**Background**

A marine research charity studies large deep-sea animals that keep away from lit, noisy vehicles. It needs a battery-powered deep-sea camera lander: an unmanned camera platform that goes to the seabed, films alone and comes back. Ship time is chartered by the day, so the ship must be free to leave during a dive.

**Goals**

- Film for 30 hours at 2,000 m, with an electrical load of 20 W on a 14.4 V supply.
- Light the scene without disturbing the animals.
- Hold a lure that predators notice from afar, centred at least 0.5 m ahead of the frame and in the camera's view, with room for bait.
- Return when the ship calls it.
- Let the crew aim the camera from level to 25° down, and the lights 25° each way in pan and tilt.
- Copy data and charge batteries without opening a pressure housing.

**Constraints**

- Two units a year.
- Ready to launch: at most 1,900 mm long, 800 mm wide, 1,250 mm high and 160 kg.
- At least 15 kg heavy in seawater going down, and at least 15 kg buoyant coming up.
- The lifting point takes a snatch of 2.8 kN, up to 10° off plumb.
- On deck, a stray command must not let anything fall. The crew makes the lander live from outside the frame.
- It carries the charity's own probes: a conductivity, temperature and depth probe (body 40 mm across, 437 mm long) and a light sensor (52 mm across, 321 mm long), both 12 V.
- Corrosion protection lasts at least 15 dives.
- Damaged frame parts are replaced at sea with hand tools.
- Mid-priced for a scientific instrument: cost matters, but less than losing a unit.
- The maker is a small ocean-engineering firm with machining, fabrication, plastics and electronics benches. Outside suppliers do cutting, casting, moulding, coating and marine components.

**Design reasoning**

**What the dive asks for**

At 2,000 m the pressure is 20 MPa. The energy is 20 W × 30 h = 600 Wh. The lander must change from 15 kg heavy to 15 kg light, so it has to shed at least 30 kg of wet weight. In air the worst load is the 2.8 kN snatch.

**Going down, staying and coming back**

1. **A free lander.** A camera on a cable would tie the ship to the site. This one sinks on a weight, drops it on an acoustic command and floats up.

2. **Ballast: one steel plate, 457 × 610 × 20 mm.** It is also the foot. Its wet weight is 5.58 L × (7.85 − 1.03) = 38 kg. At 15 mm thick it would be 28.5 kg, less than the 30 kg needed.

3. **Buoyancy: syntactic foam on top, 183 mm high.** About 72 L × (1.027 − 0.385) gives 46 kg of lift. Two 17-inch glass floats would lift as much, but they stand 432 mm high. With the same lifting hoop above them the lander would reach about 1,350 mm. Foam above and batteries below also keep it upright.

4. **Frame: 25.4 mm aluminium T-slot profile, bolted.** Some 14.9 m at 0.8 kg/m weighs 12 kg, or 7.4 kg in the sea. Welded square stainless tube, 25 × 2 mm, would weigh about 19 kg in the sea and use up most of the reserve lift. A bent rail can also be changed at sea with hand tools. The cube is 660 mm square and 610 mm high.

**Letting go of 44 kg, but only when told**

5. **A lever between release and ballast.** The ballast must hang near the centre of mass, where the camera housing leaves no room for the release. The release therefore stands at the rear and holds the tail of a 10 mm stainless lever.
   - The ballast's 430 N acts on a 46 mm arm, which makes about 20 N·m. The tail, 287 mm out, puts 70 N on the catch.
   - At a friction coefficient of 0.5 and a radius of 15 mm, the catch needs 0.5 N·m. Its motor gives 2 N·m.

6. **The prong slopes 15°.** The link opens the lever on the 46 mm arm and friction holds it on 24 mm, a ratio of 1.9 when latched. I count on it freeing up to a coefficient of 1.5. The lever falls 35° onto a bushed stop bar. A polyethylene funnel guides the next link onto the prong.

7. **A detent pin locks the lever on deck.** The 8 mm pin passes through two cheeks and a lug on the lever. Its red cord leads out of the left side, so nobody reaches into the frame. If a stray command has turned the catch, drawing the pin drops the plate, so the crew must check the catch first.

**Keeping 20 MPa out**

8. **Three housings, 127 mm across.** One tube for everything would need 290 mm of camera tray and two 215 mm packs, 720 mm in all, against 610 mm between the cross rails. It would also have to tilt with the camera.
   - The tubes are 6061-T6. Hoop stress at the seal bores is 2 × 20 × 127² / (127² − 102.05²) = 113 MPa, against a yield of about 240 MPa. Beside the M4 screw holes only 8.5 mm of wall is left, so the mean there is about 20 × 63.5 / 8.5 = 150 MPa. The peak at their edges has to be worked out.
   - The blind caps are 30 mm thick through the spigot: 1.24 × 20 × (51/30)² = 72 MPa. A plain 14 mm disc would see 329 MPa. Ports raise the stress in the other caps, so every type gets a pressure test.
   - Each cap has a radial and a face O-ring.

9. **Window: acrylic, 84 × 30 mm, over a 50 mm opening.** It lies on a flat seat, so depth presses it onto its seal. As a simply supported disc it sees 1.26 × 20 × (25/30)² = 18 MPa, against about 70 for acrylic in a short test. Its creep over a dive has to be worked out.

10. **Lamps: solid, with no air inside.** Far-red LEDs, which deep-sea animals hardly see, are potted in clear epoxy in acrylic cases. An air-filled lamp with a 6 mm face over the 70 mm pocket would see 0.42 × 20 × (70/6)² ≈ 1,100 MPa.

**Light, lure and aim**

11. **Lure: blue LEDs in a 254 mm glass sphere.** Lit in turn, they imitate a jellyfish's alarm. The sphere's centre is 622 mm ahead of the frame and 17° below the camera's pivot, so a camera aimed 15° down has it near mid-picture. A 10 mm stainless bar beneath holds bait, and its wet weight nearly cancels the sphere's lift. With no more than this bar to guard it, the glass could break near the crew in a knock against the ship. Two bent aluminium bars, 30 × 6 mm, therefore guard its sides, top and front, at least 23 mm clear of it. The screw that joins them ends 18 mm above the glass.

12. **Boom: one length of profile.** In a lifting snatch the 9.9 kg of lure, guards and bait bar weigh double, so the root sees 2 × 9.9 × 9.81 × 0.622 = 121 N·m. That is 80 MPa in the profile (section modulus about 1,520 mm³). A 10 mm plate under the root carries the moment into both keel rails.

13. **Aim by hand, with slots as stops.** The camera cradle turns ±15° about 15° down. Its lock bolts stand 150 mm from the pivot, so an estimated 9 N·m of weight asks only 60 N of friction. Each lamp has a pivot and a lock screw per axis, with ±30°.

**Lifting**

14. **Hoop: 18 mm stainless bar.** Taken as a simple beam between its legs, the crown sees 2,800 × 284 / 4 = 199 N·m, or 347 MPa. Cold-drawn bar has 350 MPa. The legs stiffen it, and I estimate 190 MPa, to be proof-loaded. Two M8 rods take the pull through the float to the deck rails.
   - The hoop stands 186 mm behind the frame's front. Over the middle, at 330 mm, the lander would hang about 7° nose down, or 11° without its ballast, and land on the bait bar.
   - The centre of mass lies about 239 mm behind the front, or 209 mm without ballast. The lander therefore hangs about 4° nose up, or 2° without ballast, and the ballast or the rear pads touch first. The nose then settles by up to 100 mm, so the crew stands clear of it.

**Power and cables**

15. Two 14.4 V, 30 Ah packs hold 864 Wh; one would hold 432 Wh. Each has its own fuse and diode. The lamps take 9.2 W, camera and recorder 5 W and the probes 0.6 W, which leaves about 5 W for control and losses.

16. Wet-mate connectors join the housings. The camera's power cable arches behind it, with slack for full tilt. A data port and a charging port sit under dummy plugs. A magnetic key starts the recording.

**Making two a year**

- Profile: sawn, drilled, tapped where needed, anodised.
- Joining plates, aluminium straps, brackets and guards: laser cut, bent or rolled where needed, anodised.
- Tubes and caps: turned, then milled or drilled, hard anodised. Seal bores and spigots are cut with room for the coat.
- Saddles, lamp cases and foam: milled. No part repays a mould at this volume.
- Hoop: bent cold, then welded to its strap.
- Bought: release, camera, recorder, packs, connectors, glass halves, fasteners, seals, shackles and anodes.

**Assembly and service**

1. Join the bottom cross rails and keel rails; add the link guide, uprights and camera cradle.
2. Add the deck rails, the rest of the cube, plates, fins and pads.
3. Strap on the release and probes; fit boom, bait bar, stop bar, ballast, lever and safety pin.
4. Build each chassis on its rear cap, close the housings and strap them in.
5. Fit lamps, float, hoop and shackles.
6. Fit the lure and its guards, plug in and clip the cables, and tie the cord to the safety pin.

For the next dive, lower the lander over a new ballast link, lift and pin the lever, stand clear, and turn the catch under the tail.

**Check against the brief**

| Target | Verdict |
|---|---|
| 2,000 m | To be tested; tube 150 MPa at its screw holes against 240, peak and window creep to be worked out first |
| 30 h at 20 W, 14.4 V | Met: 864 Wh for 600, which leaves 30% for cold and losses |
| Light that does not disturb | To be tested at sea |
| Lure 0.5 m ahead, in view, with bait | Met: 622 mm; whether predators notice it is to be tested |
| Return on call | Missed until there is a second way to drop the ballast; then to be tested |
| Camera 0 to 25° down | Met: 0 to 30° |
| Lamps ±25° | Met: ±30° on both axes |
| Data and charging with housings shut | Met; the right pack needs one cable unplugged |
| 1,900 × 800 × 1,250 mm | Met: about 1,755 × 725 × 1,105, over bait bar, fins, outriggers, cord and shackle |
| 160 kg | Met: estimated at 131 to 141 kg |
| 15 kg heavy, 15 kg light | To be tested; estimated 23 and 16 kg with one release |
| 2.8 kN snatch, 10° off plumb | To be tested |
| Safe on deck, armed from outside | Met: with the catch open the pin carries 20 / 0.144 = 139 N of its 30 kN; its cord leads outside |
| Both probes | Met: 40 × 437 and 52 × 321 mm, on a 12 V rail |
| Protection for 15 dives | To be tested; 17 Ah / 25 mA = 680 h, just over 20 dives |
| Hand-tool repair of the frame | Met: M6 screws and nuts, for a 4 mm key and a 10 mm spanner; the deck rails also have M8 nuts, for a 13 mm spanner |
| Mid-priced | Not costed; needs suppliers' prices and shop hours |

Weak spots, and what must change before a lander is built:

- The boom has no stay. A side load of 1,520 × 170 / 622 = 415 N at the lure would bend it, so it needs a side stay, which has yet to be drawn. How hard a knock the guards keep off the glass is to be tested.
- There is one release and no second way to drop the ballast, so one fault can lose the lander. The model doesn't have the second way yet: its catch, its place and the larger float have to be worked out. A second release, with its own cells, must also be able to free the lever's tail, where the pin still locks it on deck. With its well through the foam it would use up the 1 kg in hand on the way up, so the float must grow to carry it.
- Only the yellow of its float helps the ship to find the lander at the surface, and not at night. A radio beacon and a flashing light have to be chosen and placed, and their weight added to the float's load.

design.py (build123d, millimetres) builds the pieces and their assembly, and ends with product, the parts list, where each made piece names the folder of its shop programs. Its other words: bodies: what moves as one, the first standing still; joins: how the copies of a body hold; joints: a tree, each at 0 in the pose drawn; stops: copies that meet at the end of a range; cables: drawn only; order: each copy with the way it comes from, and how far; show: about six seconds of the product at work; yearly: how many are made in a year; spec: the ratings, loads, sizes and flows of such a product; drives: what moves each axis. Part 1 of 4:

FILE: design.py
"""Deep-sea camera lander: a T-slot frame under a foam float, with camera, lamps, batteries, lure and drop weight."""

import math

from build123d import *


# ---------------------------------------------------------------- sizes
# x runs along the front face, y from the front face to the rear, z up from the deck.

# T-slot profile, 10 series (1010): its 1/4-20 screws are M6 here
BAR = 25.4
BAR_CORNER = 2
SLOT_W, SLOT_LIP, SLOT_ROOM, SLOT_WALL, SLOT_DEEP = 6.5, 2.2, 14.8, 1.6, 7.9
CORE_D = 5  # tap drill of M6
END_TAP, END_DRILL = 22, 26
CROSS_HOLE, LIFT_HOLE = 6.4, 8.4
NUT_W, NUT_T, NUT_END, NUT_BALL = 11, 4, 8, 4  # T-nuts
PITCH = {3: 0.5, 4: 0.7, 5: 0.8, 6: 1, 8: 1.25, 10: 1.5}  # ISO metric coarse
CLEAR = {3: 3.4, 4: 4.5, 5: 5.5, 6: 6.6, 8: 9}

# Frame
RAIL_L = 24 * BAR
UPRIGHT_L = RAIL_L - 2 * BAR
BOOM_L = 21 * BAR
FRAME_W = RAIL_L + 2 * BAR  # the frame is square in plan
BALLAST_T, PAD_H = 20, 20
FRAME_Z = BALLAST_T + PAD_H
FRAME_TOP = FRAME_Z + RAIL_L
POST_X = (FRAME_W - BAR) / 2
FRONT_Y, REAR_Y = BAR / 2, FRAME_W - BAR / 2
LOW_Z, HIGH_Z = FRAME_Z + BAR / 2, FRAME_TOP - BAR / 2
MID_RAIL_Z, UPPER_RAIL_Z = 268, 495
INNER_X = 4.5 * BAR  # keel rails, uprights and deck rails
UPRIGHT_Y = (122, 267, 355)
PLATE_T, PLATE_R = 5, 2
BOOM_PLATE_T = 10
GUSSET_FOOT, GUSSET_H, GUSSET_W, GUSSET_RIB, GUSSET_SCREWS = 25, 50, 22, 3, (16, 36)  # its screws: along the foot, and up the back
TIE_BOLT_X, TIE_BOLT_OUT = 3.5 * BAR, 23.5
SIDE_BOLT_Z, SIDE_BOLT_OUT = 588, 9.5  # on the left front upright
OUTRIGGER_REACH, OUTRIGGER_Z = 34, (MID_RAIL_Z, 155)
PAD_D, PAD_EDGE, PAD_BORE, PAD_FLOOR, PAD_Y = 32, 2, 19, 8, (96, 520)
ANODE_D, ANODE_T = 22, 9
FIN_L, FIN_H, FIN_T, FIN_Z = 310, 288, 8, 283
FIN_R = (35, 90)  # upper and lower trailing corner
FIN_SCREW_Z = (320, 420, 545)
EDGE = 0.5  # broken edges and lead-ins

# Float
FLOAT_W, FLOAT_H, FLOAT_FRONT, FLOAT_REAR = 652, 183, 4, 634
FLOAT_GAP, FLOAT_BOND_Y = 2, 300
FLOAT_CORNER, FLOAT_ROUND, FLOAT_SEAM_R = 24, 20, 5
FLOAT_TOP = FRAME_TOP + FLOAT_H
STUD_X, STUD_Y, STUD_L = 150, (70, 226, 488), 240
SLEEVE_D, STUD_SLEEVE_WALL, LIFT_SLEEVE_WALL, SLEEVE_HOLE = 14, 3.5, 2.5, 14.5
HEAD_RECESS_D, HEAD_RECESS_H = 20, 6  # over the uprights' screws
CLAMP_BAR_L, CLAMP_BAR_W, CLAMP_BAR_T = 330, 25, 6
RELEASE_WELL, SENSOR_WELL = 104, 68

# Lifting gear
HOOP_Y = 186  # ahead of the centre of mass, so that the lander hangs a little nose up and lands on its ballast or pads
HOOP_D, HOOP_R, HOOP_LEG = 18, 142, 117
HOOP_STOCK = "cold-drawn bar EN 10088-3 1.4404+C700, proof stress 350 MPa or more, with certificate"
SNATCH, SNATCH_LEAN = 2800, 10  # twice the weight, up to so many degrees off plumb: 190 MPa at the crown, 120 in the welded feet and the strap
HOOP_STRAP_L, HOOP_STRAP_W, HOOP_STRAP_T = 360, 45, 10
LIFT_ROD_L = 250
SHACKLE, TAG_SHACKLE = (10, 20, 20, 50), (6, 16, 20, 34)  # bar, radius of the bow, jaw, crown to pin
SHACKLE_AT, SHACKLE_RIDE, SHACKLE_TURN = 17, 14.7, 30  # degrees from the hoop's crown; off its centre line; degrees about the vertical
TAG_SHACKLE_AT, TAG_SHACKLE_RIDE, TAG_SHACKLE_RISE = 31, 11.9, 45
SWIVEL_R, SWIVEL_BAR = 10.5, 7

# Pressure housings for 2000 m (20 MPa): 5 inches across with a half-inch wall, turned and bored all along
TUBE_D, TUBE_BORE, TUBE_L = 127, 101.6, 336
SEAL_D, SEAL_PLAY, HARD_COAT = 102, 0.08, 0.05  # bore H8 and the spigot's clearance as hard anodised; half of the coat grows outward
SEAL_BORE, SEAL_BORE_L, LEAD_L, LEAD_R = SEAL_D + HARD_COAT, 20, 2.5, 0.7  # as cut, with a 15 degree lead-in
SPIGOT_D, SPIGOT_L = SEAL_D - SEAL_PLAY - HARD_COAT, 16  # as cut
GROOVE_D, GROOVE_W, GROOVE_AT = 97.2, 4, 7  # O-ring 97 x 3
FACE_GROOVE = (105, 2.7, 1.55)  # inside diameter, width, depth for O-ring 105 x 2
CAP_T, CAP_EDGE, CAP_SCREW_R = 14, 1, 59.2
CAP_TAP, CAP_DRILL = 14, 17
JACK_ANGLES = (45, 225)  # two of a cap's own screws, run into these M4 holes, push it off its tube
BLIND_TAP, BLIND_DRILL, ANODE_TAP, ANODE_DRILL = 12, 15, 10, 13
PORT_D, PORT_PITCH, PORT_DRILL, PORT_TAP = 11.11, 1.27, 9.9, 16  # 7/16-20 UNF for wet-mate connectors
BATTERY_PORT_R, BATTERY_PORTS = 30, {"left": 45, "right": 135, "valve": 270}
CAMERA_PORT_R, CAMERA_PORTS = 35, {"left lamp": 18, "data": 66, "CTD": 114, "right lamp": 162, "power": 210, "valve": 270, "light": 330}
PORT_STUD, PLUG_AT, PLUG_L, DUMMY_L = 12.7, 14, 42, 30
BATTERY_X, BATTERY_FRONT, BATTERY_Z = 202, 40, 177

# Battery cage
PACK_D, PACK_L = 78, 215
CAGE_ROD_R, CAGE_RODS, CAGE_ROD_L = 44, (90, 210, 330), 285
DISC_D, DISC_T, DISC_RECESS_D, DISC_RECESS, DISC_HOLE = 101, 8, PACK_D + 0.4, 3, 30
LONG_SPACER, SHORT_SPACER = 30, 10
BOARD_T = 1.6
FUSE_BOARD_D, FUSE_BOARD_HOLE, PACK_SOCKET = 99, 12, (0, -22)

# Camera port
WINDOW_CAP_T, WINDOW_POCKET, APERTURE = 40, 20, 50
NOSE_L, NOSE_R = 3, 0.8  # 15 degree lead-in for the lens cap
WINDOW_D, WINDOW_T, WINDOW_PLAY = 84, 30, 0.2
SEAT_GROOVE = (66, 4, 2.3)  # for O-ring 66 x 3
RETAINER_D, RETAINER_T, RETAINER_OPEN, RETAINER_SCREW_R = 108, 16, 74, 48
RETAINER_SINK_D, RETAINER_SINK = 8, 4.5
LENS_CAP_D, LENS_CAP_BORE, LENS_CAP_L, LENS_CAP_FLOOR, LENS_CAP_R = 142, 127.6, 36, 3, 5
GRIP_GROOVE_D, GRIP_GROOVE_W, GRIP_Z, VENT_D, VENT_Z = 132.2, 2.6, 30, 2, 8  # the vent lets the air out
GRIP_CORD, GRIP_L, GRIP_PADS = 3, 8, (30, 150, 270)  # three rubber pads, pinched in the groove, hold the cap with about 25 N
KEY_D, KEY_ANGLE, KEY_Z, KEY_TAP, KEY_DRILL = 10, 110, 10, 17, 20
KEY_THREAD, KEY_RELIEF, KEY_RELIEF_D, KEY_NECK_D, KEY_BALL_D, KEY_BALL_Z = 13, 3, 7.8, 14, 24, 48
KEY_WASHER, KEY_WASHER_SET = (15, 10.2, 2), 1.6  # rubber, squeezed so that the key can't shake loose
MAGNET_D, MAGNET_L, MAGNET_BORE = 6, 10, 6.1  # potted in epoxy

# Camera tray, measured forward from the tube's rear end
SHEET_T, SHEET_R = 3, 3
TRAY_W, TRAY_DROP, TRAY_END, TRAY_TAB_W = 84, 20, 306, 40
TRAY_SCREW_X, TRAY_REAR_SCREW, TRAY_FRONT_SCREW, TRAY_TAB_EDGE = 11, -4, -37, 7
RING_OPEN, REED_D, REED_L, REED_R, REED_TIP = 52, 6, 35, 39, 335
REED_POCKET_D, REED_POCKET = 9, 17  # in the window cap: it brings the reed within 25 mm of the key's magnet
CONTROL_W, CONTROL_L, CONTROL_AT, CONTROL_HOLES = 76, 130, 105, (66, 120)
RECORDER_AT, RECORDER_SIZE, RECORDER_SCREWS = 210, (72, 58, 22), 50
CAMERA_AT, CAMERA_SIZE, CAMERA_SCREWS, LENS_D, LENS_L = 274, (36, 58, 40), 30, 34, 50
CONTROL_SOCKETS = {"power": (23, 49), "right lamp": (11.5, 49), "CTD": (-0.5, 49), "left lamp": (-12.5, 49), "light": (-23.5, 49),
                   "data": (-6.5, 59), "reed": (-22, -52), "recorder": (0, -52), "camera": (22, -52)}
REED_PITCH = 2  # of its socket, JST PH
STANDOFF_L, STANDOFF_STUD, STANDOFF_FLATS = 15, 6, 5.5

# Saddles and straps: diameter held, axis above the mounting face, saddle height, strap thickness, reach of the ear to its screw
HOUSING_SEAT = (TUBE_D, BATTERY_X - INNER_X - BAR / 2, 30, 3, 16)
RELEASE_SEAT = (65, 65, 50, 2, 13)
LIGHT_SEAT = (52, 50, 35, 2, 13)
CTD_SEAT = (40, 50, 35, 2, 13)
SADDLE_W, STRAP_GAP, STRAP_EAR = 25, 0.5, 9
SADDLE_NOTCH_R, SADDLE_NOTCH_DEEP, SADDLE_SINK_D, SADDLE_FLOOR = 13, 6.5, 13, 5
LINER_T, LINER_SET = 3, 2.6  # with the ears drawn home a unit's rubber is squeezed 1.3 across: a strap strays 0.5, and depth takes 0.13

# Camera cradle, measured from its pivot along and across the camera
CAMERA_PIVOT_Z, CAMERA_TILT, CAMERA_SWING = 405, 15, 15
TUBE_REAR = 258
WASHER_T = 1.6
CRADLE_W = 2 * (INNER_X - BAR / 2 - WASHER_T)
CRADLE_SADDLES, CRADLE_BANDS = (10, 172), ((-15, 35), (128, 197))
CRADLE_WAIST, CRADLE_NOSE, CRADLE_FAN, CRADLE_SPINE = -22, 16, 55, 50
LOCK_R = (UPRIGHT_Y[1] - UPRIGHT_Y[0]) / math.cos(math.radians(CAMERA_TILT))
LOCK_Z = CAMERA_PIVOT_Z + LOCK_R * math.sin(math.radians(CAMERA_TILT))

# Lamps, measured from the tilt axis, behind the middle of the lamp
LAMP_X, LAMP_Y, LAMP_Z, LAMP_SWING = 228, 58, 541, 30
LAMP_W, LAMP_H, LAMP_T, LAMP_CORNER, LAMP_ROUND = 120, 86, 34, 12, 5
LAMP_BACK = 22
LAMP_POCKET, LAMP_POCKET_R, LAMP_LEDGE, LAMP_WELL_W, LAMP_FACE = (104, 70), 5.5, 14, 94, 6
LAMP_BOARD, LAMP_STUD_X, LAMP_LEAD_X, LAMP_LEAD_D = (100, 66), 38, -44, 3
PENETRATOR_D, PENETRATOR_Z, BOOT_D, BOOT_L = 9, 20, (10, 5), 20
LAMP_LEDS, LAMP_LED_PITCH, LAMP_LED_X, LAMP_RESISTOR_X = (10, 8), (6, 7.5), -4.5, 32.2  # columns and rows
LED_SIZE, RESISTOR_SIZE = (4.5, 1.8, 0.9), (2.9, 1.4)  # 1206 and 0805, with their solder
HEX_HEAD = (8, 3.5)  # ISO 4017 M5: across flats, high
AIM_R, YOKE_X, YOKE_H, YOKE_REAR, YOKE_EDGE = 22, 15, 72, 32, 9
PAN_AHEAD = 18  # the pan axis lies ahead of the tilt axis, so that a tilted lamp turns outward clear of the post
BRACKET_T, BRACKET_R = 4, 4
EAR_W, EAR_END = 44, 50
ARM_SCREW_Z, ARM_TAB_H = 18, 56

# Ballast and its release
BALLAST_W, BALLAST_L, BALLAST_R, BALLAST_TURN = 457, 610, 5, 7.5
LINK_D, LINK_R, LINK_SLACK = 12, 22, 5  # the slack covers a bowed plate and a link welded by hand
GUIDE_W, GUIDE_H, GUIDE_EAR_W, GUIDE_EAR_T, GUIDE_SPACER_D = 84, 50, 50, 12, 12
THROAT, THROAT_R, FUNNEL_H, FUNNEL_ANGLE = (60, 19), 7, 30, 41  # the funnel finds a link that stands 28 aside
LEVER_Z, LEVER_T, LEVER_HUB, LEVER_FALL = 193, 10, 20, 35
TAIL_RISE, TAIL_ROOT, TAIL_END = 12, 20, 12  # the tail's underside above the pivot, and its depths
PRONG_AT, PRONG_DROP, PRONG_SLOPE = 40, 36, 15  # the link opens the lever on an arm of 46, friction holds it on one of 24: it frees up to a friction of 1.5
PRONG_ROOT, PRONG_TIP, PRONG_T = 22, 56, 18
SHAFT_D, SHAFT_L, BUSH_D, BUSH_L, BUSH_TIGHT, BUSH_BORE = 20, 2 * INNER_X - BAR, 24, 11, 0.1, 20.3
RAMP, RAMP_L = 3.5, 30  # a 45 degree ramp on each flank of the tail: the catch lifts a tail that hangs so much too low
CHEEK_T, CHEEK_GAP, CHEEK_ARCH, CHEEK_EDGE = 4, 11.6, 10, 14
CHEEK_TIE, CHEEK_SPACER_D, CHEEK_SPACER_WALL = (162, 62), 12, 2.5  # aft of and above the pivot, clear of the lug's swing
SAFETY_D, SAFETY_GRIP, SAFETY_TIP, SAFETY_HOLE = 8, 20, 8.5, 8.2  # a detent pin
SAFETY_AT, SAFETY_RISE, SAFETY_PULL = 125, 72, 400  # behind the rear upright and above the battery housing, so that it draws straight out of the frame
LUG_HOLE, LUG_R, LUG_FOOT, SAFETY_GAP = 10, 14, 60, 0.3  # the pin is free while the catch carries; on the pin the tail hangs 0.6 low, 1.8 with all play
PULL_LINE, LINE_BENDS, FLAG_W, FLAG_L, FLAG_T = 3, (70, 12), 50, 140, 1
SAFETY_CLEAR = SAFETY_GRIP + SAFETY_TIP - CHEEK_T  # pulled so far, its tip has left the lever's way
LEVER_SPACER_D, LEVER_SPACER_WALL, LEVER_PLAY = 30, 4.5, 1.6
LEVER_SPACER_L = (SHAFT_L - BUSH_L - LEVER_PLAY) / 2 - CHEEK_T
BALLAST_Y = UPRIGHT_Y[1] + PRONG_AT
LINK_LEG = LEVER_Z - PRONG_DROP + LINK_SLACK - BALLAST_T - math.sqrt((LINK_R - LINK_D / 2) ** 2 - (LEVER_T / 2) ** 2)
STOP_AT = UPRIGHT_Y[2] - UPRIGHT_Y[1]
STOP_Z = LEVER_Z - ((BUSH_D + BUSH_TIGHT) / 2 - TAIL_RISE + STOP_AT * math.sin(math.radians(LEVER_FALL))) / math.cos(math.radians(LEVER_FALL))
CATCH_Z = LEVER_Z + TAIL_RISE
RELEASE_Y, RELEASE_TOP, RELEASE_FOOT = FRAME_W - BAR - RELEASE_SEAT[1], 868, CATCH_Z + TAIL_END + 2
CATCH_SPINDLE, CATCH_R, CATCH_T = 14, 22, 6
LEVER_L = RELEASE_Y - UPRIGHT_Y[1] - CATCH_SPINDLE / 2 - 2

# Sensors
SENSOR_Y = FRAME_W - BAR - CTD_SEAT[1]
CTD_X, CTD_FOOT, CTD_TOP, CTD_HEAD_D, CTD_ARM_Z = 233, 397, 834, 52, 562
CTD_BAND_Z, CTD_BAND_W, CTD_BAND_T = 30, 16, 0.8
CTD_VENT_Z, CTD_VENT_TURN, CTD_VENT = 21, 30, (5, 8)  # vent screw M5 x 8
GUARD_D, GUARD_R, GUARD_LEG, GUARD_SUNK, GUARD_TURN = 6, 20, 40, 12, 35
GUARD_SOCKET = CLEAR[GUARD_D]  # ISO 273 medium: the bent loop's span may stray by 0.6
LIGHT_X, LIGHT_FOOT, LIGHT_TOP = -215, 590, 911

# Lure: a 10 inch glass instrument sphere
SPHERE_R, SPHERE_WALL, TAPE_W, TAPE_T, TAPE_SET = 127, 9, 30, 0.4, 0.15  # the tape is stretched on
SEAT_D, SEAT_RIM, SEAT_POCKET, SEAT_FLOOR, SEAT_GAP = 100, 47, 50, 4.5, 5.5
SEAT_CENTRE = SEAT_FLOOR + SEAT_GAP + SPHERE_R
LURE_Y, LURE_Z = -24.5 * BAR, FRAME_Z + SEAT_CENTRE
BAIT_BAR_L, BAIT_BAR_W, BAIT_BAR_R = 18 * BAR, 110, 8
BAIT_BAR_T = 10  # solid stainless: its weight in the sea cancels the sphere's lift, and so trims the lander fore and aft
TONGUE_ROOT, TONGUE_SCREWS = 3 * BAR, 3  # the bait bar's tongue under the boom
LURE_GUARD_W, LURE_GUARD_T, LURE_GUARD_BEND, LURE_GUARD_R = 30, 6, 10, 120  # inside radii of the bends at foot and shoulder
LURE_GUARD_X, LURE_GUARD_Y, LURE_GUARD_H = 158, 150, 290  # beside, ahead of and above the sphere's foot: 23 or more clear of the glass, and 18 under the crown's screw
LURE_GUARD_SCREW, LURE_GUARD_EAR = 23, 32  # from a leg's inner face
BAIT_BAR_NOSE = (LURE_GUARD_W / 2 + 1, LURE_GUARD_Y + LURE_GUARD_EAR + 4)  # half its width, and its reach: it carries the front guard
LURE_AIM, SEAM_TILT = 17, 35
BAND_W, BAND_T, BAND_REACH, BAND_EDGE = 16, 1.5, 14.5, 0.3
CLOSURE_W, CLOSURE_T, BUCKLE_AT = 10, 0.6, 45
VACUUM_AT, VACUUM_TURN = 40, 240  # the vacuum port, in degrees from the pole and about it: low at the rear, out of harm's way
VACUUM_D, VACUUM_HEAD, VACUUM_STUD, VACUUM_SPOT_D, VACUUM_SPOT = 10, (19, 7), 18, 21, 0.5  # M10 x 1
LURE_RING_Z, LURE_RING_T, LURE_RING_OPEN, LURE_POST_R = 94, 8, 100, 55
LURE_RING_D = 137  # the spherical rim ends in a land 2 high, so that it has no feather edge
LURE_POSTS = (11.25, 101.25, 191.25, 281.25)
LURE_BOARD_D, LURE_LED_R, LURE_LEDS, LURE_LEAD_Y, LURE_PAD_X = 122, 45, 16, 35, 2.1
SHELF_T, SHELF_HOLE_D, CELLS_SIZE, CELLS_SCREWS = 3, 10, (82, 56, 28), 40

# Cables: diameters, and the height of their clips
POWER_CABLE, SENSOR_CABLE, INNER_LEAD, LANYARD = 8, 4, 2.4, 5
CLIP_H, LAMP_CLIP_Z, LANYARD_CLIP_Z = 8, 480, (295, 281)

X, Y, Z = Vector(1, 0, 0), Vector(0, 1, 0), Vector(0, 0, 1)
UP, DOWN = (Align.CENTER, Align.CENTER, Align.MIN), (Align.CENTER, Align.CENTER, Align.MAX)
SIDES = (-1, 1)


# ---------------------------------------------------------------- sketches and features
def polar(radius, angle):
    return radius * math.cos(math.radians(angle)), radius * math.sin(math.radians(angle))


def at(origin, z=Z, x=None):
    """A place: its origin, and the ways that a piece's z and x point."""
    return Plane(origin=origin, x_dir=x, z_dir=z).location


def outline(*corners):
    """A face through corners (x, y) or (x, y, radius)."""
    with BuildSketch() as shape:
        Polygon(*[c[:2] for c in corners], align=None)
        for corner in (c for c in corners if len(c) == 3):
            fillet(shape.vertices().sort_by_distance((*corner[:2], 0))[0], corner[2])
    return shape.sketch


def half_section(*corners):
    """The section of a round piece, by (radius, height)."""
    return Plane.XZ * outline(*corners)


def aiming_slot(radius, middle, swing, screw):
    """An arc slot whose ends stop a screw after swing degrees each way."""
    half = swing - math.degrees(math.asin((CLEAR[screw] - screw) / 2 / radius))
    with BuildSketch() as slot:
        with BuildLine():
            path = CenterArc((0, 0), radius, middle - half, 2 * half)
        SlotArc(path, CLEAR[screw])
    return slot.sketch


def bend_section(inner, thickness):
    """A quarter ring about the origin, between +x and +y."""
    with BuildSketch() as ring:
        Circle(inner + thickness)
        Circle(inner, mode=Mode.SUBTRACT)
        Rectangle(inner + thickness, inner + thickness, align=Align.MIN, mode=Mode.INTERSECT)
    return ring.sketch


def tapped(d, thread, drilled, core=None):
    """Tapped holes down from the current locations."""
    Cylinder(d / 2, thread, align=DOWN, mode=Mode.SUBTRACT)
    Cylinder((core or d - PITCH[d]) / 2, drilled, align=DOWN, mode=Mode.SUBTRACT)


def ring_groove(inside, width, depth, z):
    """The section of an O-ring groove in a face at z that looks up (depth > 0) or down."""
    return half_section((inside / 2, z), (inside / 2 + width, z), (inside / 2 + width, z - depth), (inside / 2, z - depth))


def flat_piece(sketch, thickness):
    with BuildPart() as piece:
        extrude(sketch, amount=thickness, dir=Z)
    return piece.part


def chamfered_plate(sketch, thickness):
    """A plate too long to tumble: its rim is broken on both faces."""
    with BuildPart() as piece:
        extrude(sketch, amount=thickness, dir=Z)
        chamfer([edge for face in piece.faces().filter_by(Plane.XY) for edge in face.outer_wire().edges()], EDGE)
    return piece.part


def tube_piece(outside, inside, length):
    with BuildPart() as piece:
        Cylinder(outside / 2, length, align=UP)
        Cylinder(inside / 2, length, align=UP, mode=Mode.SUBTRACT)
    return piece.part


# ---------------------------------------------------------------- frame
def profile_corners():
    """The outline of the T-slot profile."""
    h, room = BAR / 2, SLOT_ROOM / 2
    floor = room - (SLOT_DEEP - SLOT_LIP - SLOT_WALL)
    slot = [(SLOT_W / 2, h), (SLOT_W / 2, h - SLOT_LIP), (room, h - SLOT_LIP), (room, h - SLOT_LIP - SLOT_WALL), (floor, h - SLOT_DEEP)]
    side = [(h, h, BAR_CORNER), *slot, *[(-x, y) for x, y in reversed(slot)]]
    corners = []
    for _ in range(4):
        corners += side
        side = [(-y, x, *r) for x, y, *r in side]
    return corners


def profile_bar(length, holes=(), tapped_ends=False):
    """A length of profile along z, with cross holes (height, diameter) along x."""
    with BuildPart() as bar:
        extrude(outline(*profile_corners()), amount=length, dir=Z)
        Cylinder(CORE_D / 2, length, align=UP, mode=Mode.SUBTRACT)
        for z, d in holes:
            with Locations(at((0, 0, z), X)):
                Cylinder(d / 2, BAR, mode=Mode.SUBTRACT)
        if tapped_ends:
            with Locations(at((0, 0, 0), -Z), at((0, 0, length))):
                Cylinder(3, END_TAP, align=DOWN, mode=Mode.SUBTRACT)
    return bar.part


TOP_RAIL_HOLES = [(RAIL_L / 2 + side * INNER_X, CROSS_HOLE) for side in SIDES]
KEEL_RAIL_HOLES = [(y - BAR, CROSS_HOLE) for y in UPRIGHT_Y]
DECK_RAIL_HOLES = [*KEEL_RAIL_HOLES, (HOOP_Y - BAR, LIFT_HOLE)]
UPRIGHT_HOLES = [[(z - FRAME_Z - BAR, CROSS_HOLE) for z in heights] for heights in ((CAMERA_PIVOT_Z,), (LEVER_Z, LOCK_Z), (STOP_Z,))]


def make_rail():
    return profile_bar(RAIL_L)


def make_top_rail():
    return profile_bar(RAIL_L, TOP_RAIL_HOLES)


def make_keel_rail():
    return profile_bar(RAIL_L, KEEL_RAIL_HOLES)


def make_deck_rail():
    return profile_bar(RAIL_L, DECK_RAIL_HOLES, tapped_ends=True)


def make_front_upright():
    return profile_bar(UPRIGHT_L, UPRIGHT_HOLES[0], tapped_ends=True)


def make_middle_upright():
    return profile_bar(UPRIGHT_L, UPRIGHT_HOLES[1], tapped_ends=True)


def make_rear_upright():
    return profile_bar(UPRIGHT_L, UPRIGHT_HOLES[2], tapped_ends=True)


def make_boom():
    return profile_bar(BOOM_L)


def joining_plate(corners, holes, thickness=PLATE_T):
    """Corners and holes count in profile widths."""
    with BuildSketch() as plate:
        add(outline(*[(x * BAR, y * BAR, PLATE_R) for x, y in corners]))
        with Locations(*[(x * BAR, y * BAR) for x, y in holes]):
            Circle(CLEAR[6] / 2, mode=Mode.SUBTRACT)
    return flat_piece(plate.sketch, thickness)


def tee_plate(across, stem):
    """So many holes along x on the through rail, and along y on the rail that butts against it."""
    w, top = across / 2, stem + 0.5
    holes = [(k - w + 0.5, 0) for k in range(across)] + [(0, k + 1) for k in range(stem)]
    return joining_plate([(-w, -0.5), (w, -0.5), (w, 0.5), (0.5, top), (-0.5, top), (-w, 0.5)], holes)


def make_corner_plate():
    return joining_plate([(-0.5, -0.5), (2.5, -0.5), (2.5, 0.5), (0.5, 2.5), (-0.5, 2.5)], [(0, 0), (1, 0), (2, 0), (0, 1), (0, 2)])


def make_tee_plate():
    return tee_plate(4, 3)


def make_keel_plate():
    return tee_plate(2, 2)


def make_small_tee_plate():
    return tee_plate(2, 1)


KEEL_AT = INNER_X / BAR
BOOM_PLATE_HOLES = [(k - 1.5, 0) for k in range(4)] + [(0, k + 1) for k in range(3)] + [(side * KEEL_AT, -k - 1) for side in SIDES for k in range(2)]


def make_boom_plate():
    """A tee plate that runs on under both keel rails, so that the boom's weight bends these and doesn't twist the front rail."""
    half = [(KEEL_AT + 0.5, -2.5), (KEEL_AT + 0.5, -0.5), (2, 0.5), (0.5, 3.5)]
    return joining_plate([*half, *[(-x, y) for x, y in reversed(half)]], BOOM_PLATE_HOLES, BOOM_PLATE_T)


def make_outrigger():
    """A tab for an outboard instrument."""
    reach = OUTRIGGER_REACH / BAR
    return joining_plate([(-0.5, -0.4), (reach + 0.4, -0.4), (reach + 0.4, 0.4), (-0.5, 0.4)], [(0, 0), (reach, 0)])


def make_fin():
    """x runs aft from the post's front face; the notch clears the upper rear rail."""
    low, high, deep = UPPER_RAIL_Z - FIN_Z - BAR / 2 - 2, UPPER_RAIL_Z - FIN_Z + BAR / 2 + 2, BAR + 3
    with BuildSketch() as fin:
        add(outline((0, 0), (FIN_L, 0, FIN_R[1]), (FIN_L, FIN_H, FIN_R[0]), (0, FIN_H), (0, high), (deep, high, 4), (deep, low, 4), (0, low)))
        with Locations(*[(BAR / 2, z - FIN_Z) for z in FIN_SCREW_Z]):
            Circle(CLEAR[6] / 2, mode=Mode.SUBTRACT)
    return flat_piece(fin.sketch, FIN_T)


def make_pad():
    """The lander stands on its ballast on four of these, which keep the steel off the aluminium."""
    with BuildPart() as pad:
        revolve(half_section((CLEAR[6] / 2, 0), (PAD_D / 2, 0), (PAD_D / 2, PAD_H - PAD_EDGE), (PAD_D / 2 - PAD_EDGE, PAD_H),
                             (PAD_BORE / 2, PAD_H), (PAD_BORE / 2, PAD_FLOOR), (CLEAR[6] / 2, PAD_FLOOR)))
    return pad.part


# ---------------------------------------------------------------- float and lifting gear
FLOAT_WELLS = [(0, RELEASE_Y, RELEASE_WELL), (CTD_X, SENSOR_Y, SENSOR_WELL), (LIGHT_X, SENSOR_Y, SENSOR_WELL)]
FLOAT_RODS = [(side * x, y) for side in SIDES for x, y in [*[(STUD_X, y) for y in STUD_Y], (INNER_X, HOOP_Y)]]
FLOAT_RECESSES = [(side * INNER_X, y) for side in SIDES for y in UPRIGHT_Y]


def float_block(side, end):
    """A quarter of the float; the front and rear block of a side are bonded into one half."""
    seam, flank = side * FLOAT_GAP / 2, side * FLOAT_W / 2
    with BuildPart() as block:
        with BuildSketch():
            with Locations((0, (FLOAT_FRONT + FLOAT_REAR) / 2)):
                RectangleRounded(FLOAT_W, FLOAT_REAR - FLOAT_FRONT, FLOAT_CORNER)
        extrude(amount=FLOAT_H)
        fillet(block.edges().group_by(Axis.Z)[-1], FLOAT_ROUND)
        beyond = end + math.copysign(BAR, end - FLOAT_BOND_Y)
        extrude(outline((seam, FLOAT_BOND_Y), (2 * flank, FLOAT_BOND_Y), (2 * flank, beyond), (seam, beyond)), amount=FLOAT_H, dir=Z, mode=Mode.INTERSECT)
        r = math.copysign(FLOAT_SEAM_R, end - FLOAT_BOND_Y)
        with BuildSketch():  # the rounded lip of the seam
            with Locations((seam, end)):
                Rectangle(2 * FLOAT_SEAM_R, 2 * FLOAT_SEAM_R)
            with Locations((seam + side * FLOAT_SEAM_R, end - r)):
                Circle(FLOAT_SEAM_R, mode=Mode.SUBTRACT)
        extrude(amount=FLOAT_H, mode=Mode.SUBTRACT)
        for x, y, d in FLOAT_WELLS:
            with Locations((x, y)):
                Cylinder(d / 2, FLOAT_H, align=UP, mode=Mode.SUBTRACT)
        with Locations(*FLOAT_RODS):
            Cylinder(SLEEVE_HOLE / 2, FLOAT_H, align=UP, mode=Mode.SUBTRACT)
        with Locations(*FLOAT_RECESSES):
            Cylinder(HEAD_RECESS_D / 2, HEAD_RECESS_H, align=UP, mode=Mode.SUBTRACT)
    return block.part


def make_float_front_left():
    return float_block(-1, FLOAT_FRONT)


def make_float_front_right():
    return float_block(1, FLOAT_FRONT)


def make_float_rear_left():
    return float_block(-1, FLOAT_REAR)


def make_float_rear_right():
    return float_block(1, FLOAT_REAR)


def make_stud_sleeve():
    return tube_piece(SLEEVE_D, SLEEVE_D - 2 * STUD_SLEEVE_WALL, FLOAT_H + BAR)


def make_lift_sleeve():
    return tube_piece(SLEEVE_D, SLEEVE_D - 2 * LIFT_SLEEVE_WALL, FLOAT_H)


def clamp_bar_blank():
    with BuildSketch() as bar:
        RectangleRounded(CLAMP_BAR_L, CLAMP_BAR_W, PLATE_R)
        with GridLocations(2 * STUD_X, 0, 2, 1):
            Circle(CLEAR[6] / 2, mode=Mode.SUBTRACT)
    return bar.sketch


def make_clamp_bar():
    return chamfered_plate(clamp_bar_blank(), CLAMP_BAR_T)


def staple(d, radius, leg):
    """Round bar bent into an inverted U in the xz plane, its feet on z = 0."""
    with BuildPart() as bent:
        with BuildLine(Plane.XZ):
            Line((-radius, 0), (-radius, leg))
            ThreePointArc((-radius, leg), (0, leg + radius), (radius, leg))
            Line((radius, leg), (radius, 0))
        with BuildSketch():
            with Locations((-radius, 0)):
                Circle(d / 2)
        sweep()
    return bent.part


def make_hoop():
    return staple(HOOP_D, HOOP_R, HOOP_LEG)


def hoop_strap_blank():
    with BuildSketch() as strap:
        RectangleRounded(HOOP_STRAP_L, HOOP_STRAP_W, 15)
        with GridLocations(2 * HOOP_R, 0, 2, 1):
            Circle((HOOP_D + 0.3) / 2, mode=Mode.SUBTRACT)
        with GridLocations(2 * INNER_X, 0, 2, 1):
            Circle(CLEAR[8] / 2, mode=Mode.SUBTRACT)
    return strap.sketch


def make_hoop_strap():
    return chamfered_plate(hoop_strap_blank(), HOOP_STRAP_T)


def make_guard_loop():
    return staple(GUARD_D, GUARD_R, GUARD_LEG)


# ---------------------------------------------------------------- pressure housings
CAP_SCREWS = [polar(CAP_SCREW_R, a) for a in (0, 90, 180, 270)]
JACK_SCREWS = [polar(CAP_SCREW_R, a) for a in JACK_ANGLES]
RETAINER_SCREWS = [polar(RETAINER_SCREW_R, a) for a in (45, 135, 225, 315)]
CAGE_SCREWS = [polar(CAGE_ROD_R, a) for a in CAGE_RODS]
TRAY_SCREWS = [(side * TRAY_SCREW_X, TRAY_REAR_SCREW) for side in SIDES]


def make_housing_tube():
    mouth = [(SEAL_BORE / 2 + LEAD_R, 0), (SEAL_BORE / 2, LEAD_L), (SEAL_BORE / 2, SEAL_BORE_L), (TUBE_BORE / 2, SEAL_BORE_L + CAP_EDGE)]
    with BuildPart() as tube:
        revolve(half_section(*mouth, *[(r, TUBE_L - z) for r, z in reversed(mouth)], (TUBE_D / 2 - EDGE, TUBE_L),
                             (TUBE_D / 2, TUBE_L - EDGE), (TUBE_D / 2, EDGE), (TUBE_D / 2 - EDGE, 0)))
        with Locations(at((0, 0, 0), -Z, X), at((0, 0, TUBE_L))):
            with Locations(*CAP_SCREWS):
                tapped(4, CAP_TAP, CAP_DRILL)
    return tube.part


def cap_blank(thickness):
    """An end cap with its two seal grooves: it seats on z = 0, its spigot points down."""
    r, s = TUBE_D / 2, SPIGOT_D / 2
    with BuildPart() as cap:
        revolve(half_section((0, -SPIGOT_L), (s - CAP_EDGE, -SPIGOT_L), (s, CAP_EDGE - SPIGOT_L), (s, -GROOVE_AT - GROOVE_W),
                             (GROOVE_D / 2, -GROOVE_AT - GROOVE_W), (GROOVE_D / 2, -GROOVE_AT), (s, -GROOVE_AT), (s, 0),
                             (r - EDGE, 0), (r, EDGE), (r, thickness - EDGE), (r - EDGE, thickness), (0, thickness)))
        revolve(ring_groove(*FACE_GROOVE[:2], -FACE_GROOVE[2], 0), mode=Mode.SUBTRACT)
        with Locations(*CAP_SCREWS):
            Cylinder(CLEAR[4] / 2, thickness, align=UP, mode=Mode.SUBTRACT)
        with Locations(*JACK_SCREWS):
            Cylinder(2, thickness, align=UP, mode=Mode.SUBTRACT)
    return cap.part


def ported_cap(radius, angles, inner_screws):
    with BuildPart() as cap:
        add(cap_blank(CAP_T))
        with Locations(*[(*polar(radius, a), CAP_T) for a in angles.values()]):
            tapped(PORT_D, PORT_TAP, CAP_T + SPIGOT_L, PORT_DRILL)
        with Locations((0, 0, CAP_T)):  # for the anode
            tapped(6, ANODE_TAP, ANODE_DRILL)
        with Locations(*[at((x, y, -SPIGOT_L), -Z) for x, y in inner_screws]):
            tapped(4, BLIND_TAP, BLIND_DRILL)
    return cap.part


def make_blind_cap():
    return cap_blank(CAP_T)


def make_battery_cap():
    return ported_cap(BATTERY_PORT_R, BATTERY_PORTS, CAGE_SCREWS)


def make_connector_cap():
    return ported_cap(CAMERA_PORT_R, CAMERA_PORTS, TRAY_SCREWS)


KEY_WAY = Vector(*polar(1, KEY_ANGLE))
KEY_SEAT = at(KEY_WAY * TUBE_D / 2 + Z * KEY_Z, KEY_WAY)


def make_window_cap():
    seat, pocket = WINDOW_CAP_T - WINDOW_POCKET, (WINDOW_D + WINDOW_PLAY) / 2
    with BuildPart() as cap:
        add(cap_blank(WINDOW_CAP_T))
        revolve(half_section((0, -SPIGOT_L), (APERTURE / 2, -SPIGOT_L), (APERTURE / 2, seat - EDGE), (APERTURE / 2 + EDGE, seat), (pocket, seat),
                             (pocket, WINDOW_CAP_T - CAP_EDGE), (pocket + CAP_EDGE, WINDOW_CAP_T), (0, WINDOW_CAP_T)), mode=Mode.SUBTRACT)
        revolve(ring_groove(*SEAT_GROOVE, seat), mode=Mode.SUBTRACT)
        revolve(half_section((TUBE_D / 2, WINDOW_CAP_T - NOSE_L), (TUBE_D / 2, WINDOW_CAP_T), (TUBE_D / 2 - NOSE_R, WINDOW_CAP_T)), mode=Mode.SUBTRACT)
        with Locations(*[(x, y, CAP_T) for x, y in JACK_SCREWS]):
            Cylinder(CLEAR[4] / 2, WINDOW_CAP_T, align=UP, mode=Mode.SUBTRACT)
        with Locations(*[(x, y, WINDOW_CAP_T) for x, y in RETAINER_SCREWS]):
            tapped(4, BLIND_TAP, BLIND_DRILL)
        with Locations(KEY_SEAT):
            tapped(KEY_D, KEY_TAP, KEY_DRILL)
        with Locations((*polar(REED_R, KEY_ANGLE), -SPIGOT_L)):
            Cylinder(REED_POCKET_D / 2, REED_POCKET, align=UP, mode=Mode.SUBTRACT)
    return cap.part


def make_window():
    with BuildPart() as window:
        Cylinder(WINDOW_D / 2, WINDOW_T, align=UP)
        chamfer(window.edges().filter_by(GeomType.CIRCLE), CAP_EDGE)
    return window.part


def make_retainer():
    recess, lip = WINDOW_D / 2 + WINDOW_PLAY, WINDOW_T - WINDOW_POCKET
    with BuildPart() as ring:
        revolve(half_section((recess + EDGE, 0), (RETAINER_D / 2, 0), (RETAINER_D / 2, RETAINER_T), (RETAINER_OPEN / 2, RETAINER_T),
                             (RETAINER_OPEN / 2, lip), (recess, lip), (recess, EDGE)))
        with Locations(*[(x, y, RETAINER_T) for x, y in RETAINER_SCREWS]):
            CounterBoreHole(CLEAR[4] / 2, RETAINER_SINK_D / 2, RETAINER_SINK)
    return ring.part


def make_lens_cap():
    r, bore = LENS_CAP_D / 2, LENS_CAP_BORE / 2
    with BuildPart() as cap:
        revolve(half_section((0, 0), (r, 0, LENS_CAP_R), (r, LENS_CAP_L), (bore + CAP_EDGE, LENS_CAP_L), (bore, LENS_CAP_L - CAP_EDGE),
                             (bore, LENS_CAP_FLOOR), (0, LENS_CAP_FLOOR)))
        with Locations((0, 0, GRIP_Z)):
            Cylinder(GRIP_GROOVE_D / 2, GRIP_GROOVE_W, mode=Mode.SUBTRACT)
        with Locations(at((0, 0, VENT_Z), -Y)):
            Cylinder(VENT_D / 2, LENS_CAP_D, align=UP, mode=Mode.SUBTRACT)
    return cap.part


def make_key():
    """The magnetic key: screwed home, its magnet closes the reed switch in the cap's pocket. Its shoulder is z = 0."""
    tip, ball = -KEY_THREAD - KEY_RELIEF, KEY_BALL_Z - KEY_THREAD - KEY_RELIEF
    with BuildPart() as key:
        revolve(half_section((0, tip + MAGNET_L), (MAGNET_BORE / 2, tip + MAGNET_L), (MAGNET_BORE / 2, tip), (KEY_D / 2 - CAP_EDGE, tip), (KEY_D / 2, tip + CAP_EDGE), (KEY_D / 2, -KEY_RELIEF),
                             (KEY_RELIEF_D / 2, -KEY_RELIEF), (KEY_RELIEF_D / 2, 0), (KEY_NECK_D / 2, 0), (KEY_NECK_D / 2, ball), (0, ball)))
        with Locations((0, 0, ball)):
            Sphere(KEY_BALL_D / 2)
    return key.part


def make_cage_disc():
    with BuildPart() as disc:
        revolve(half_section((DISC_HOLE / 2, 0), (DISC_D / 2, 0), (DISC_D / 2, DISC_T - EDGE), (DISC_D / 2 - EDGE, DISC_T), (DISC_RECESS_D / 2, DISC_T),
                             (DISC_RECESS_D / 2, DISC_T - DISC_RECESS), (DISC_HOLE / 2, DISC_T - DISC_RECESS)))
        with Locations(*CAGE_SCREWS):
            Cylinder(CLEAR[4] / 2, DISC_T, align=UP, mode=Mode.SUBTRACT)
    return disc.part


CONTROL_SCREWS = [(sx * CONTROL_HOLES[0] / 2, sy * CONTROL_HOLES[1] / 2) for sx in SIDES for sy in SIDES]
TRAY_HOLES = ([(x, CONTROL_AT + y) for x, y in CONTROL_SCREWS] + [(side * RECORDER_SCREWS / 2, RECORDER_AT) for side in SIDES]
              + [(0, CAMERA_AT + side * CAMERA_SCREWS / 2) for side in SIDES])
RING_SCREWS = [(side * TRAY_SCREW_X, TRAY_FRONT_SCREW) for side in SIDES]
BEND = SHEET_R + SHEET_T  # outside radius of the bends in tray and cradle
TRAY_ROOTS = (SHEET_R - TRAY_DROP, -TRAY_DROP - BEND)  # where the tabs leave their bends


def tray_deck():
    """The flat of the tray between its two tabs, by (across, along)."""
    tab, w, rear, front = TRAY_TAB_W / 2, TRAY_W / 2, SPIGOT_L + BEND, TRAY_END - BEND
    right = [(tab, rear), (tab, rear + 2), (w, rear + 14, 3), (w, front - 14, 3), (tab, front - 2), (tab, front)]
    with BuildSketch() as deck:
        add(outline(*right, *[(-x, *rest) for x, *rest in reversed(right)]))
        with Locations(*TRAY_HOLES):
            Circle(CLEAR[3] / 2, mode=Mode.SUBTRACT)
    return deck.sketch


def tray_tab(root, screw):
    """A tab from its bend at root to beyond its two screws."""
    end, tab = screw + math.copysign(TRAY_TAB_EDGE, screw - root), TRAY_TAB_W / 2
    with BuildSketch() as face:
        add(outline((-tab, root), (tab, root), (tab, end, 4), (-tab, end, 4)))
        with Locations(*[(side * TRAY_SCREW_X, screw) for side in SIDES]):
            Circle(CLEAR[4] / 2, mode=Mode.SUBTRACT)
    return face.sketch


def make_tray():
    """z is the housing's axis: one tab is bent up against the rear cap, the other down against the ring."""
    rear_root, front_root = TRAY_ROOTS
    with BuildPart() as tray:
        extrude(Plane.XZ.offset(TRAY_DROP) * tray_deck(), amount=SHEET_T, dir=-Y)
        extrude(at((0, rear_root, SPIGOT_L + BEND), X, -Y) * bend_section(SHEET_R, SHEET_T), amount=TRAY_TAB_W / 2, both=True)
        extrude(at((0, front_root, TRAY_END - BEND), X, Y) * bend_section(SHEET_R, SHEET_T), amount=TRAY_TAB_W / 2, both=True)
        extrude(Pos(0, 0, SPIGOT_L) * tray_tab(rear_root, TRAY_REAR_SCREW), amount=SHEET_T, dir=Z)
        extrude(Pos(0, 0, TRAY_END) * tray_tab(front_root, TRAY_FRONT_SCREW), amount=SHEET_T, dir=-Z)
    return tray.part


def make_tray_ring():
    """Carries the tray's free end in the bore, and the reed switch."""
    with BuildPart() as ring:
        revolve(half_section((RING_OPEN / 2, 0), (DISC_D / 2, 0), (DISC_D / 2, DISC_T - EDGE), (DISC_D / 2 - EDGE, DISC_T), (RING_OPEN / 2, DISC_T)))
        with Locations(*RING_SCREWS):
            Cylinder(2, DISC_T, align=UP, mode=Mode.SUBTRACT)
        with Locations(polar(REED_R, KEY_ANGLE)):
            Cylinder(REED_D / 2, DISC_T, align=UP, mode=Mode.SUBTRACT)
    return ring.part


def bare_board(face, holes):
    with BuildSketch() as board:
        add(face)
        for x, y, d in holes:
            with Locations((x, y)):
                Circle(d / 2, mode=Mode.SUBTRACT)
    return flat_piece(board.sketch, BOARD_T)


def rounded_card(w, h):
    return outline(*[(sx * w / 2, sy * h / 2, 4) for sx, sy in ((-1, -1), (1, -1), (1, 1), (-1, 1))])


def make_control_board():
    return bare_board(rounded_card(CONTROL_W, CONTROL_L), [(x, y, 3.2) for x, y in CONTROL_SCREWS])


def make_fuse_board():
    return bare_board(Face(Wire.make_circle(FUSE_BOARD_D / 2)), [(0, 0, FUSE_BOARD_HOLE), *[(x, y, 4.3) for x, y in CAGE_SCREWS]])


# ---------------------------------------------------------------- saddles, straps and cradle
def strap_screw(seat):
    """How far a strap's screws stand from its middle."""
    d, *_, reach = seat
    return d / 2 + LINER_SET + reach


def saddle(seat, notches=()):
    """It stands on y = 0; what it holds lies along z."""
    d, axis, height, *_ = seat
    end = strap_screw(seat) + STRAP_EAR
    with BuildPart() as block:
        with BuildSketch():
            add(outline((-end, 0), (end, 0), (end, height, 2), (-end, height, 2)))
            with Locations((0, axis)):
                Circle(d / 2 + LINER_SET, mode=Mode.SUBTRACT)
            for x in notches:
                with Locations((x, SADDLE_NOTCH_DEEP - SADDLE_NOTCH_R)):
                    Circle(SADDLE_NOTCH_R, mode=Mode.SUBTRACT)
        extrude(amount=SADDLE_W / 2, both=True)
        with Locations(*[at((side * BAR / 2, height, 0), Y) for side in SIDES]):
            CounterBoreHole(CLEAR[6] / 2, SADDLE_SINK_D / 2, height - SADDLE_FLOOR)
        with Locations(*[at((side * strap_screw(seat), height, 0), Y) for side in SIDES]):
            tapped(6, END_TAP, END_DRILL)
    return block.part


def strap(seat, width=SADDLE_W):
    """A U with two ears, which stand a little off their seat so that the screws draw it tight."""
    d, axis, height, t, _ = seat
    r, foot, end = d / 2 + LINER_SET, height + STRAP_GAP, strap_screw(seat) + STRAP_EAR
    with BuildPart() as band:
        with BuildSketch():
            with Locations((0, axis)):
                Circle(r + t)
                Circle(r, mode=Mode.SUBTRACT)
                Rectangle(2 * end, d, align=(Align.CENTER, Align.MAX), mode=Mode.SUBTRACT)
            for s in SIDES:
                add(outline((s * r, axis), (s * r, foot, 2 * t), (s * end, foot), (s * end, foot + t), (s * (r + t), foot + t, t), (s * (r + t), axis)))
        extrude(amount=width / 2, both=True)
        with Locations(*[at((side * strap_screw(seat), foot, 0), Y) for side in SIDES]):
            Cylinder(CLEAR[6] / 2, t, align=UP, mode=Mode.SUBTRACT)
    return band.part


def make_housing_saddle():
    """The notches clear the stop bar's screw, on either side."""
    return saddle(HOUSING_SEAT, notches=[side * (BATTERY_Z - STOP_Z) for side in SIDES])


def make_release_saddle():
    return saddle(RELEASE_SEAT)


def make_light_sensor_saddle():
    return saddle(LIGHT_SEAT)


def make_ctd_saddle():
    return saddle(CTD_SEAT)


def make_housing_strap():
    return strap(HOUSING_SEAT)


def make_release_strap():
    return strap(RELEASE_SEAT)


def make_light_sensor_strap():
    return strap(LIGHT_SEAT)


def make_ctd_strap():
    return strap(CTD_SEAT)


CRADLE_ROOT = SHEET_R - HOUSING_SEAT[1]  # where the cheeks leave their bends


def cradle_cheek():
    """By (along the camera, up) from the pivot."""
    (nose, a), (b, tail) = CRADLE_BANDS
    with BuildSketch() as cheek:
        add(outline((nose, CRADLE_ROOT), (a, CRADLE_ROOT), (a, CRADLE_WAIST, 12), (b, CRADLE_WAIST, 12), (b, CRADLE_ROOT), (tail, CRADLE_ROOT),
                    (tail, CRADLE_WAIST, 20), (LOCK_R + 15, CRADLE_FAN, 15), (b, CRADLE_FAN, 20), (nose, CRADLE_NOSE, 12)))
        Circle(CLEAR[6] / 2, mode=Mode.SUBTRACT)
        add(aiming_slot(LOCK_R, 0, CAMERA_SWING, 6), mode=Mode.SUBTRACT)
    return cheek.sketch

def cradle_floor():
    """Two bands under the saddles, and the spine between them."""
    with BuildSketch() as floor:
        with Locations((0, CRADLE_BANDS[0][1])):
            Rectangle(CRADLE_SPINE, CRADLE_BANDS[1][0] - CRADLE_BANDS[0][1], align=(Align.CENTER, Align.MIN))
        for (front, rear), y in zip(CRADLE_BANDS, CRADLE_SADDLES):
            with Locations((0, (front + rear) / 2)):
                Rectangle(CRADLE_W - 2 * BEND, rear - front)
            with Locations(*[(side * BAR / 2, y) for side in SIDES]):
                Circle(CLEAR[6] / 2, mode=Mode.SUBTRACT)
        fillet(floor.vertices().filter_by(lambda v: abs(abs(v.X) - CRADLE_SPINE / 2) < 0.01), 12)
    return floor.sketch


def make_cradle():
    with BuildPart() as cradle:
        extrude(Pos(0, 0, -HOUSING_SEAT[1]) * cradle_floor(), amount=SHEET_T, dir=-Z)
        for side in SIDES:
            extrude(Plane.YZ.offset(side * CRADLE_W / 2) * cradle_cheek(), amount=SHEET_T, dir=X * -side)
            for front, rear in CRADLE_BANDS:
                corner = at((side * (CRADLE_W / 2 - BEND), front, CRADLE_ROOT), Y * side, X * side)
                extrude(corner * bend_section(SHEET_R, SHEET_T), amount=rear - front, dir=Y)
    return cradle.part


# ---------------------------------------------------------------- lamps
LAMP_STUDS = [(LAMP_STUD_X, side * BAR / 2) for side in SIDES]


def make_lamp_case():
    """The clear shell, face down; the board lies on the two ledges."""
    with BuildPart() as case:
        with BuildSketch():
            RectangleRounded(LAMP_W, LAMP_H, LAMP_CORNER)
        extrude(amount=LAMP_T)
        fillet(case.edges().group_by(Axis.Z)[0], LAMP_ROUND)
        add(lamp_room(), mode=Mode.SUBTRACT)
    return case.part


def lamp_room():
    with BuildPart() as room:
        for width, floor in ((LAMP_POCKET[0], LAMP_LEDGE), (LAMP_WELL_W, LAMP_FACE)):
            with BuildSketch(Plane.XY.offset(floor)):
                RectangleRounded(width, LAMP_POCKET[1], LAMP_POCKET_R)
            extrude(amount=LAMP_T - floor)
    return room.part


def make_lamp_board():
    return bare_board(rounded_card(*LAMP_BOARD), [(x, y, 5.3) for x, y in LAMP_STUDS])


def make_lamp_potting():
    """Clear epoxy, poured round the board, its parts, its studs and its penetrator."""
    with BuildPart() as resin:
        add(lamp_room())
        extrude(Pos(0, 0, LAMP_LEDGE) * rounded_card(*LAMP_BOARD), amount=BOARD_T, dir=Z, mode=Mode.SUBTRACT)
        with Locations(*[(x, y, LAMP_LEDGE) for x, y in LAMP_STUDS]):
            Cylinder(2.5, LAMP_T, align=UP, mode=Mode.SUBTRACT)
        with BuildSketch(Plane.XY.offset(LAMP_LEDGE)):
            with Locations(*LAMP_STUDS):
                RegularPolygon(HEX_HEAD[0] / 2, 6, major_radius=False)
        extrude(amount=-HEX_HEAD[1], mode=Mode.SUBTRACT)
        with BuildSketch(Plane.XY.offset(LAMP_LEDGE)):
            with Locations((LAMP_LED_X, 0)):
                with GridLocations(*LAMP_LED_PITCH, *LAMP_LEDS):
                    Rectangle(*LED_SIZE[:2])
                with GridLocations(2 * LAMP_RESISTOR_X, LAMP_LED_PITCH[1], 2, LAMP_LEDS[1]):
                    Rectangle(*RESISTOR_SIZE)
        extrude(amount=-LED_SIZE[2], mode=Mode.SUBTRACT)
        with Locations((LAMP_LEAD_X, 0, PENETRATOR_Z)):
            add(make_penetrator(), mode=Mode.SUBTRACT)
            Cylinder(INNER_LEAD / 2, PENETRATOR_Z - LAMP_LEDGE, align=DOWN, mode=Mode.SUBTRACT)  # its tails to the board
    return resin.part


EAR_X = YOKE_X + BRACKET_T  # the face on which ear and yoke slide
KNEE = BRACKET_R + BRACKET_T  # outside radius of the brackets' bends


def ear_flange():
    """By (outboard, up)."""
    with BuildSketch() as flange:
        add(outline((EAR_X + KNEE, -EAR_W / 2), (EAR_END, -EAR_W / 2, 5), (EAR_END, EAR_W / 2, 5), (EAR_X + KNEE, EAR_W / 2)))
        with Locations(*LAMP_STUDS):
            Circle(CLEAR[5] / 2, mode=Mode.SUBTRACT)
    return flange.sketch


def ear_leg():
    """By (aft, up)."""
    with BuildSketch() as leg:
        add(outline((KNEE - LAMP_BACK, -EAR_W / 2), (YOKE_REAR, -EAR_W / 2, 15), (YOKE_REAR, EAR_W / 2, 15), (KNEE - LAMP_BACK, EAR_W / 2)))
        Circle(CLEAR[5] / 2, mode=Mode.SUBTRACT)
        add(aiming_slot(AIM_R, 0, LAMP_SWING, 5), mode=Mode.SUBTRACT)
    return leg.sketch


def make_lamp_ear():
    with BuildPart() as ear:
        extrude(Plane.XZ.offset(LAMP_BACK) * ear_flange(), amount=BRACKET_T, dir=Y)
        extrude(at((EAR_X + KNEE, KNEE - LAMP_BACK, 0), Z, -X) * bend_section(BRACKET_R, BRACKET_T), amount=EAR_W / 2, both=True)
        extrude(Plane.YZ.offset(EAR_X) * ear_leg(), amount=BRACKET_T, dir=X)
    return ear.part


def yoke_foot():
    """By (outboard, aft) from under the tilt axis."""
    root, e = EAR_X - KNEE, YOKE_EDGE
    with BuildSketch() as foot:
        add(outline((-e, -PAN_AHEAD - e, 6), (e, -PAN_AHEAD - e, 6), (e, KNEE), (root, KNEE), (root, YOKE_REAR), (-e, YOKE_REAR, 6)))
        with Locations((0, -PAN_AHEAD), (0, AIM_R - PAN_AHEAD)):
            Circle(CLEAR[5] / 2, mode=Mode.SUBTRACT)
    return foot.sketch


def yoke_leg():
    """By (aft, up); the front edge slopes back towards the foot to clear the lamp as it dips."""
    e = YOKE_EDGE
    with BuildSketch() as leg:
        add(outline((KNEE, KNEE), (YOKE_REAR, KNEE), (YOKE_REAR, YOKE_H + e, 6), (-e, YOKE_H + e, 6), (-e, YOKE_H - e, 6), (KNEE, 24, 10)))
        with Locations((0, YOKE_H), (AIM_R, YOKE_H)):
            Circle(CLEAR[5] / 2, mode=Mode.SUBTRACT)
    return leg.sketch


def lamp_yoke(side):
    with BuildPart() as yoke:
        extrude(yoke_foot(), amount=BRACKET_T, dir=Z)
        extrude(at((EAR_X - KNEE, KNEE, KNEE), Y, X) * bend_section(BRACKET_R, BRACKET_T), amount=YOKE_REAR - KNEE, dir=Y)
        extrude(Plane.YZ.offset(YOKE_X) * yoke_leg(), amount=BRACKET_T, dir=X)
        if side < 0:
            mirror(about=Plane.YZ, mode=Mode.REPLACE)
    return yoke.part


ARM_POST_X, ARM_POST_Y = POST_X - LAMP_X, BAR - LAMP_Y + PAN_AHEAD  # the middle of the post's rear face, from the pan axis


def arm_shelf():
    """By (outboard, aft) from the pan axis."""
    a, b, root, e = ARM_POST_X - SADDLE_W / 2, ARM_POST_X + SADDLE_W / 2, ARM_POST_Y + KNEE, YOKE_EDGE + 1
    with BuildSketch() as shelf:
        add(outline((a, root), (b, root), (b, YOKE_REAR, 30), (-AIM_R, YOKE_REAR, 10), (-AIM_R, -e, 10), (AIM_R, -e, 10)))
        Circle(CLEAR[5] / 2, mode=Mode.SUBTRACT)
        add(aiming_slot(AIM_R, 90, LAMP_SWING, 5), mode=Mode.SUBTRACT)
    return shelf.sketch


def arm_tab():
    """By (outboard, up) from the shelf's top."""
    a, b = ARM_POST_X - SADDLE_W / 2, ARM_POST_X + SADDLE_W / 2
    with BuildSketch() as tab:
        add(outline((a, BRACKET_R), (b, BRACKET_R), (b, ARM_TAB_H, 5), (a, ARM_TAB_H, 5)))
        with Locations((ARM_POST_X, ARM_SCREW_Z), (ARM_POST_X, ARM_SCREW_Z + BAR)):
            Circle(CLEAR[6] / 2, mode=Mode.SUBTRACT)
    return tab.sketch


def lamp_arm(side):
    with BuildPart() as arm:
        extrude(arm_shelf(), amount=BRACKET_T, dir=-Z)
        extrude(at((ARM_POST_X, ARM_POST_Y + KNEE, BRACKET_R), X, -Y) * bend_section(BRACKET_R, BRACKET_T), amount=SADDLE_W / 2, both=True)
        extrude(Plane.XZ.offset(-ARM_POST_Y) * arm_tab(), amount=BRACKET_T, dir=Y)
        if side < 0:
            mirror(about=Plane.YZ, mode=Mode.REPLACE)
    return arm.part


def make_left_lamp_yoke():
    return lamp_yoke(-1)


def make_right_lamp_yoke():
    return lamp_yoke(1)


def make_left_lamp_arm():
    return lamp_arm(-1)


def make_right_lamp_arm():
    return lamp_arm(1)


# ---------------------------------------------------------------- ballast and drop lever
def ballast_blank():
    with BuildSketch() as plate:
        RectangleRounded(BALLAST_W, BALLAST_L, BALLAST_R)
    return plate.sketch


def make_ballast():
    return chamfered_plate(ballast_blank(), BALLAST_T)


def make_ballast_link():
    return staple(LINK_D, LINK_R, LINK_LEG)


GUIDE_BODY = INNER_X - BAR / 2 - 2  # half of its length between the keel rails
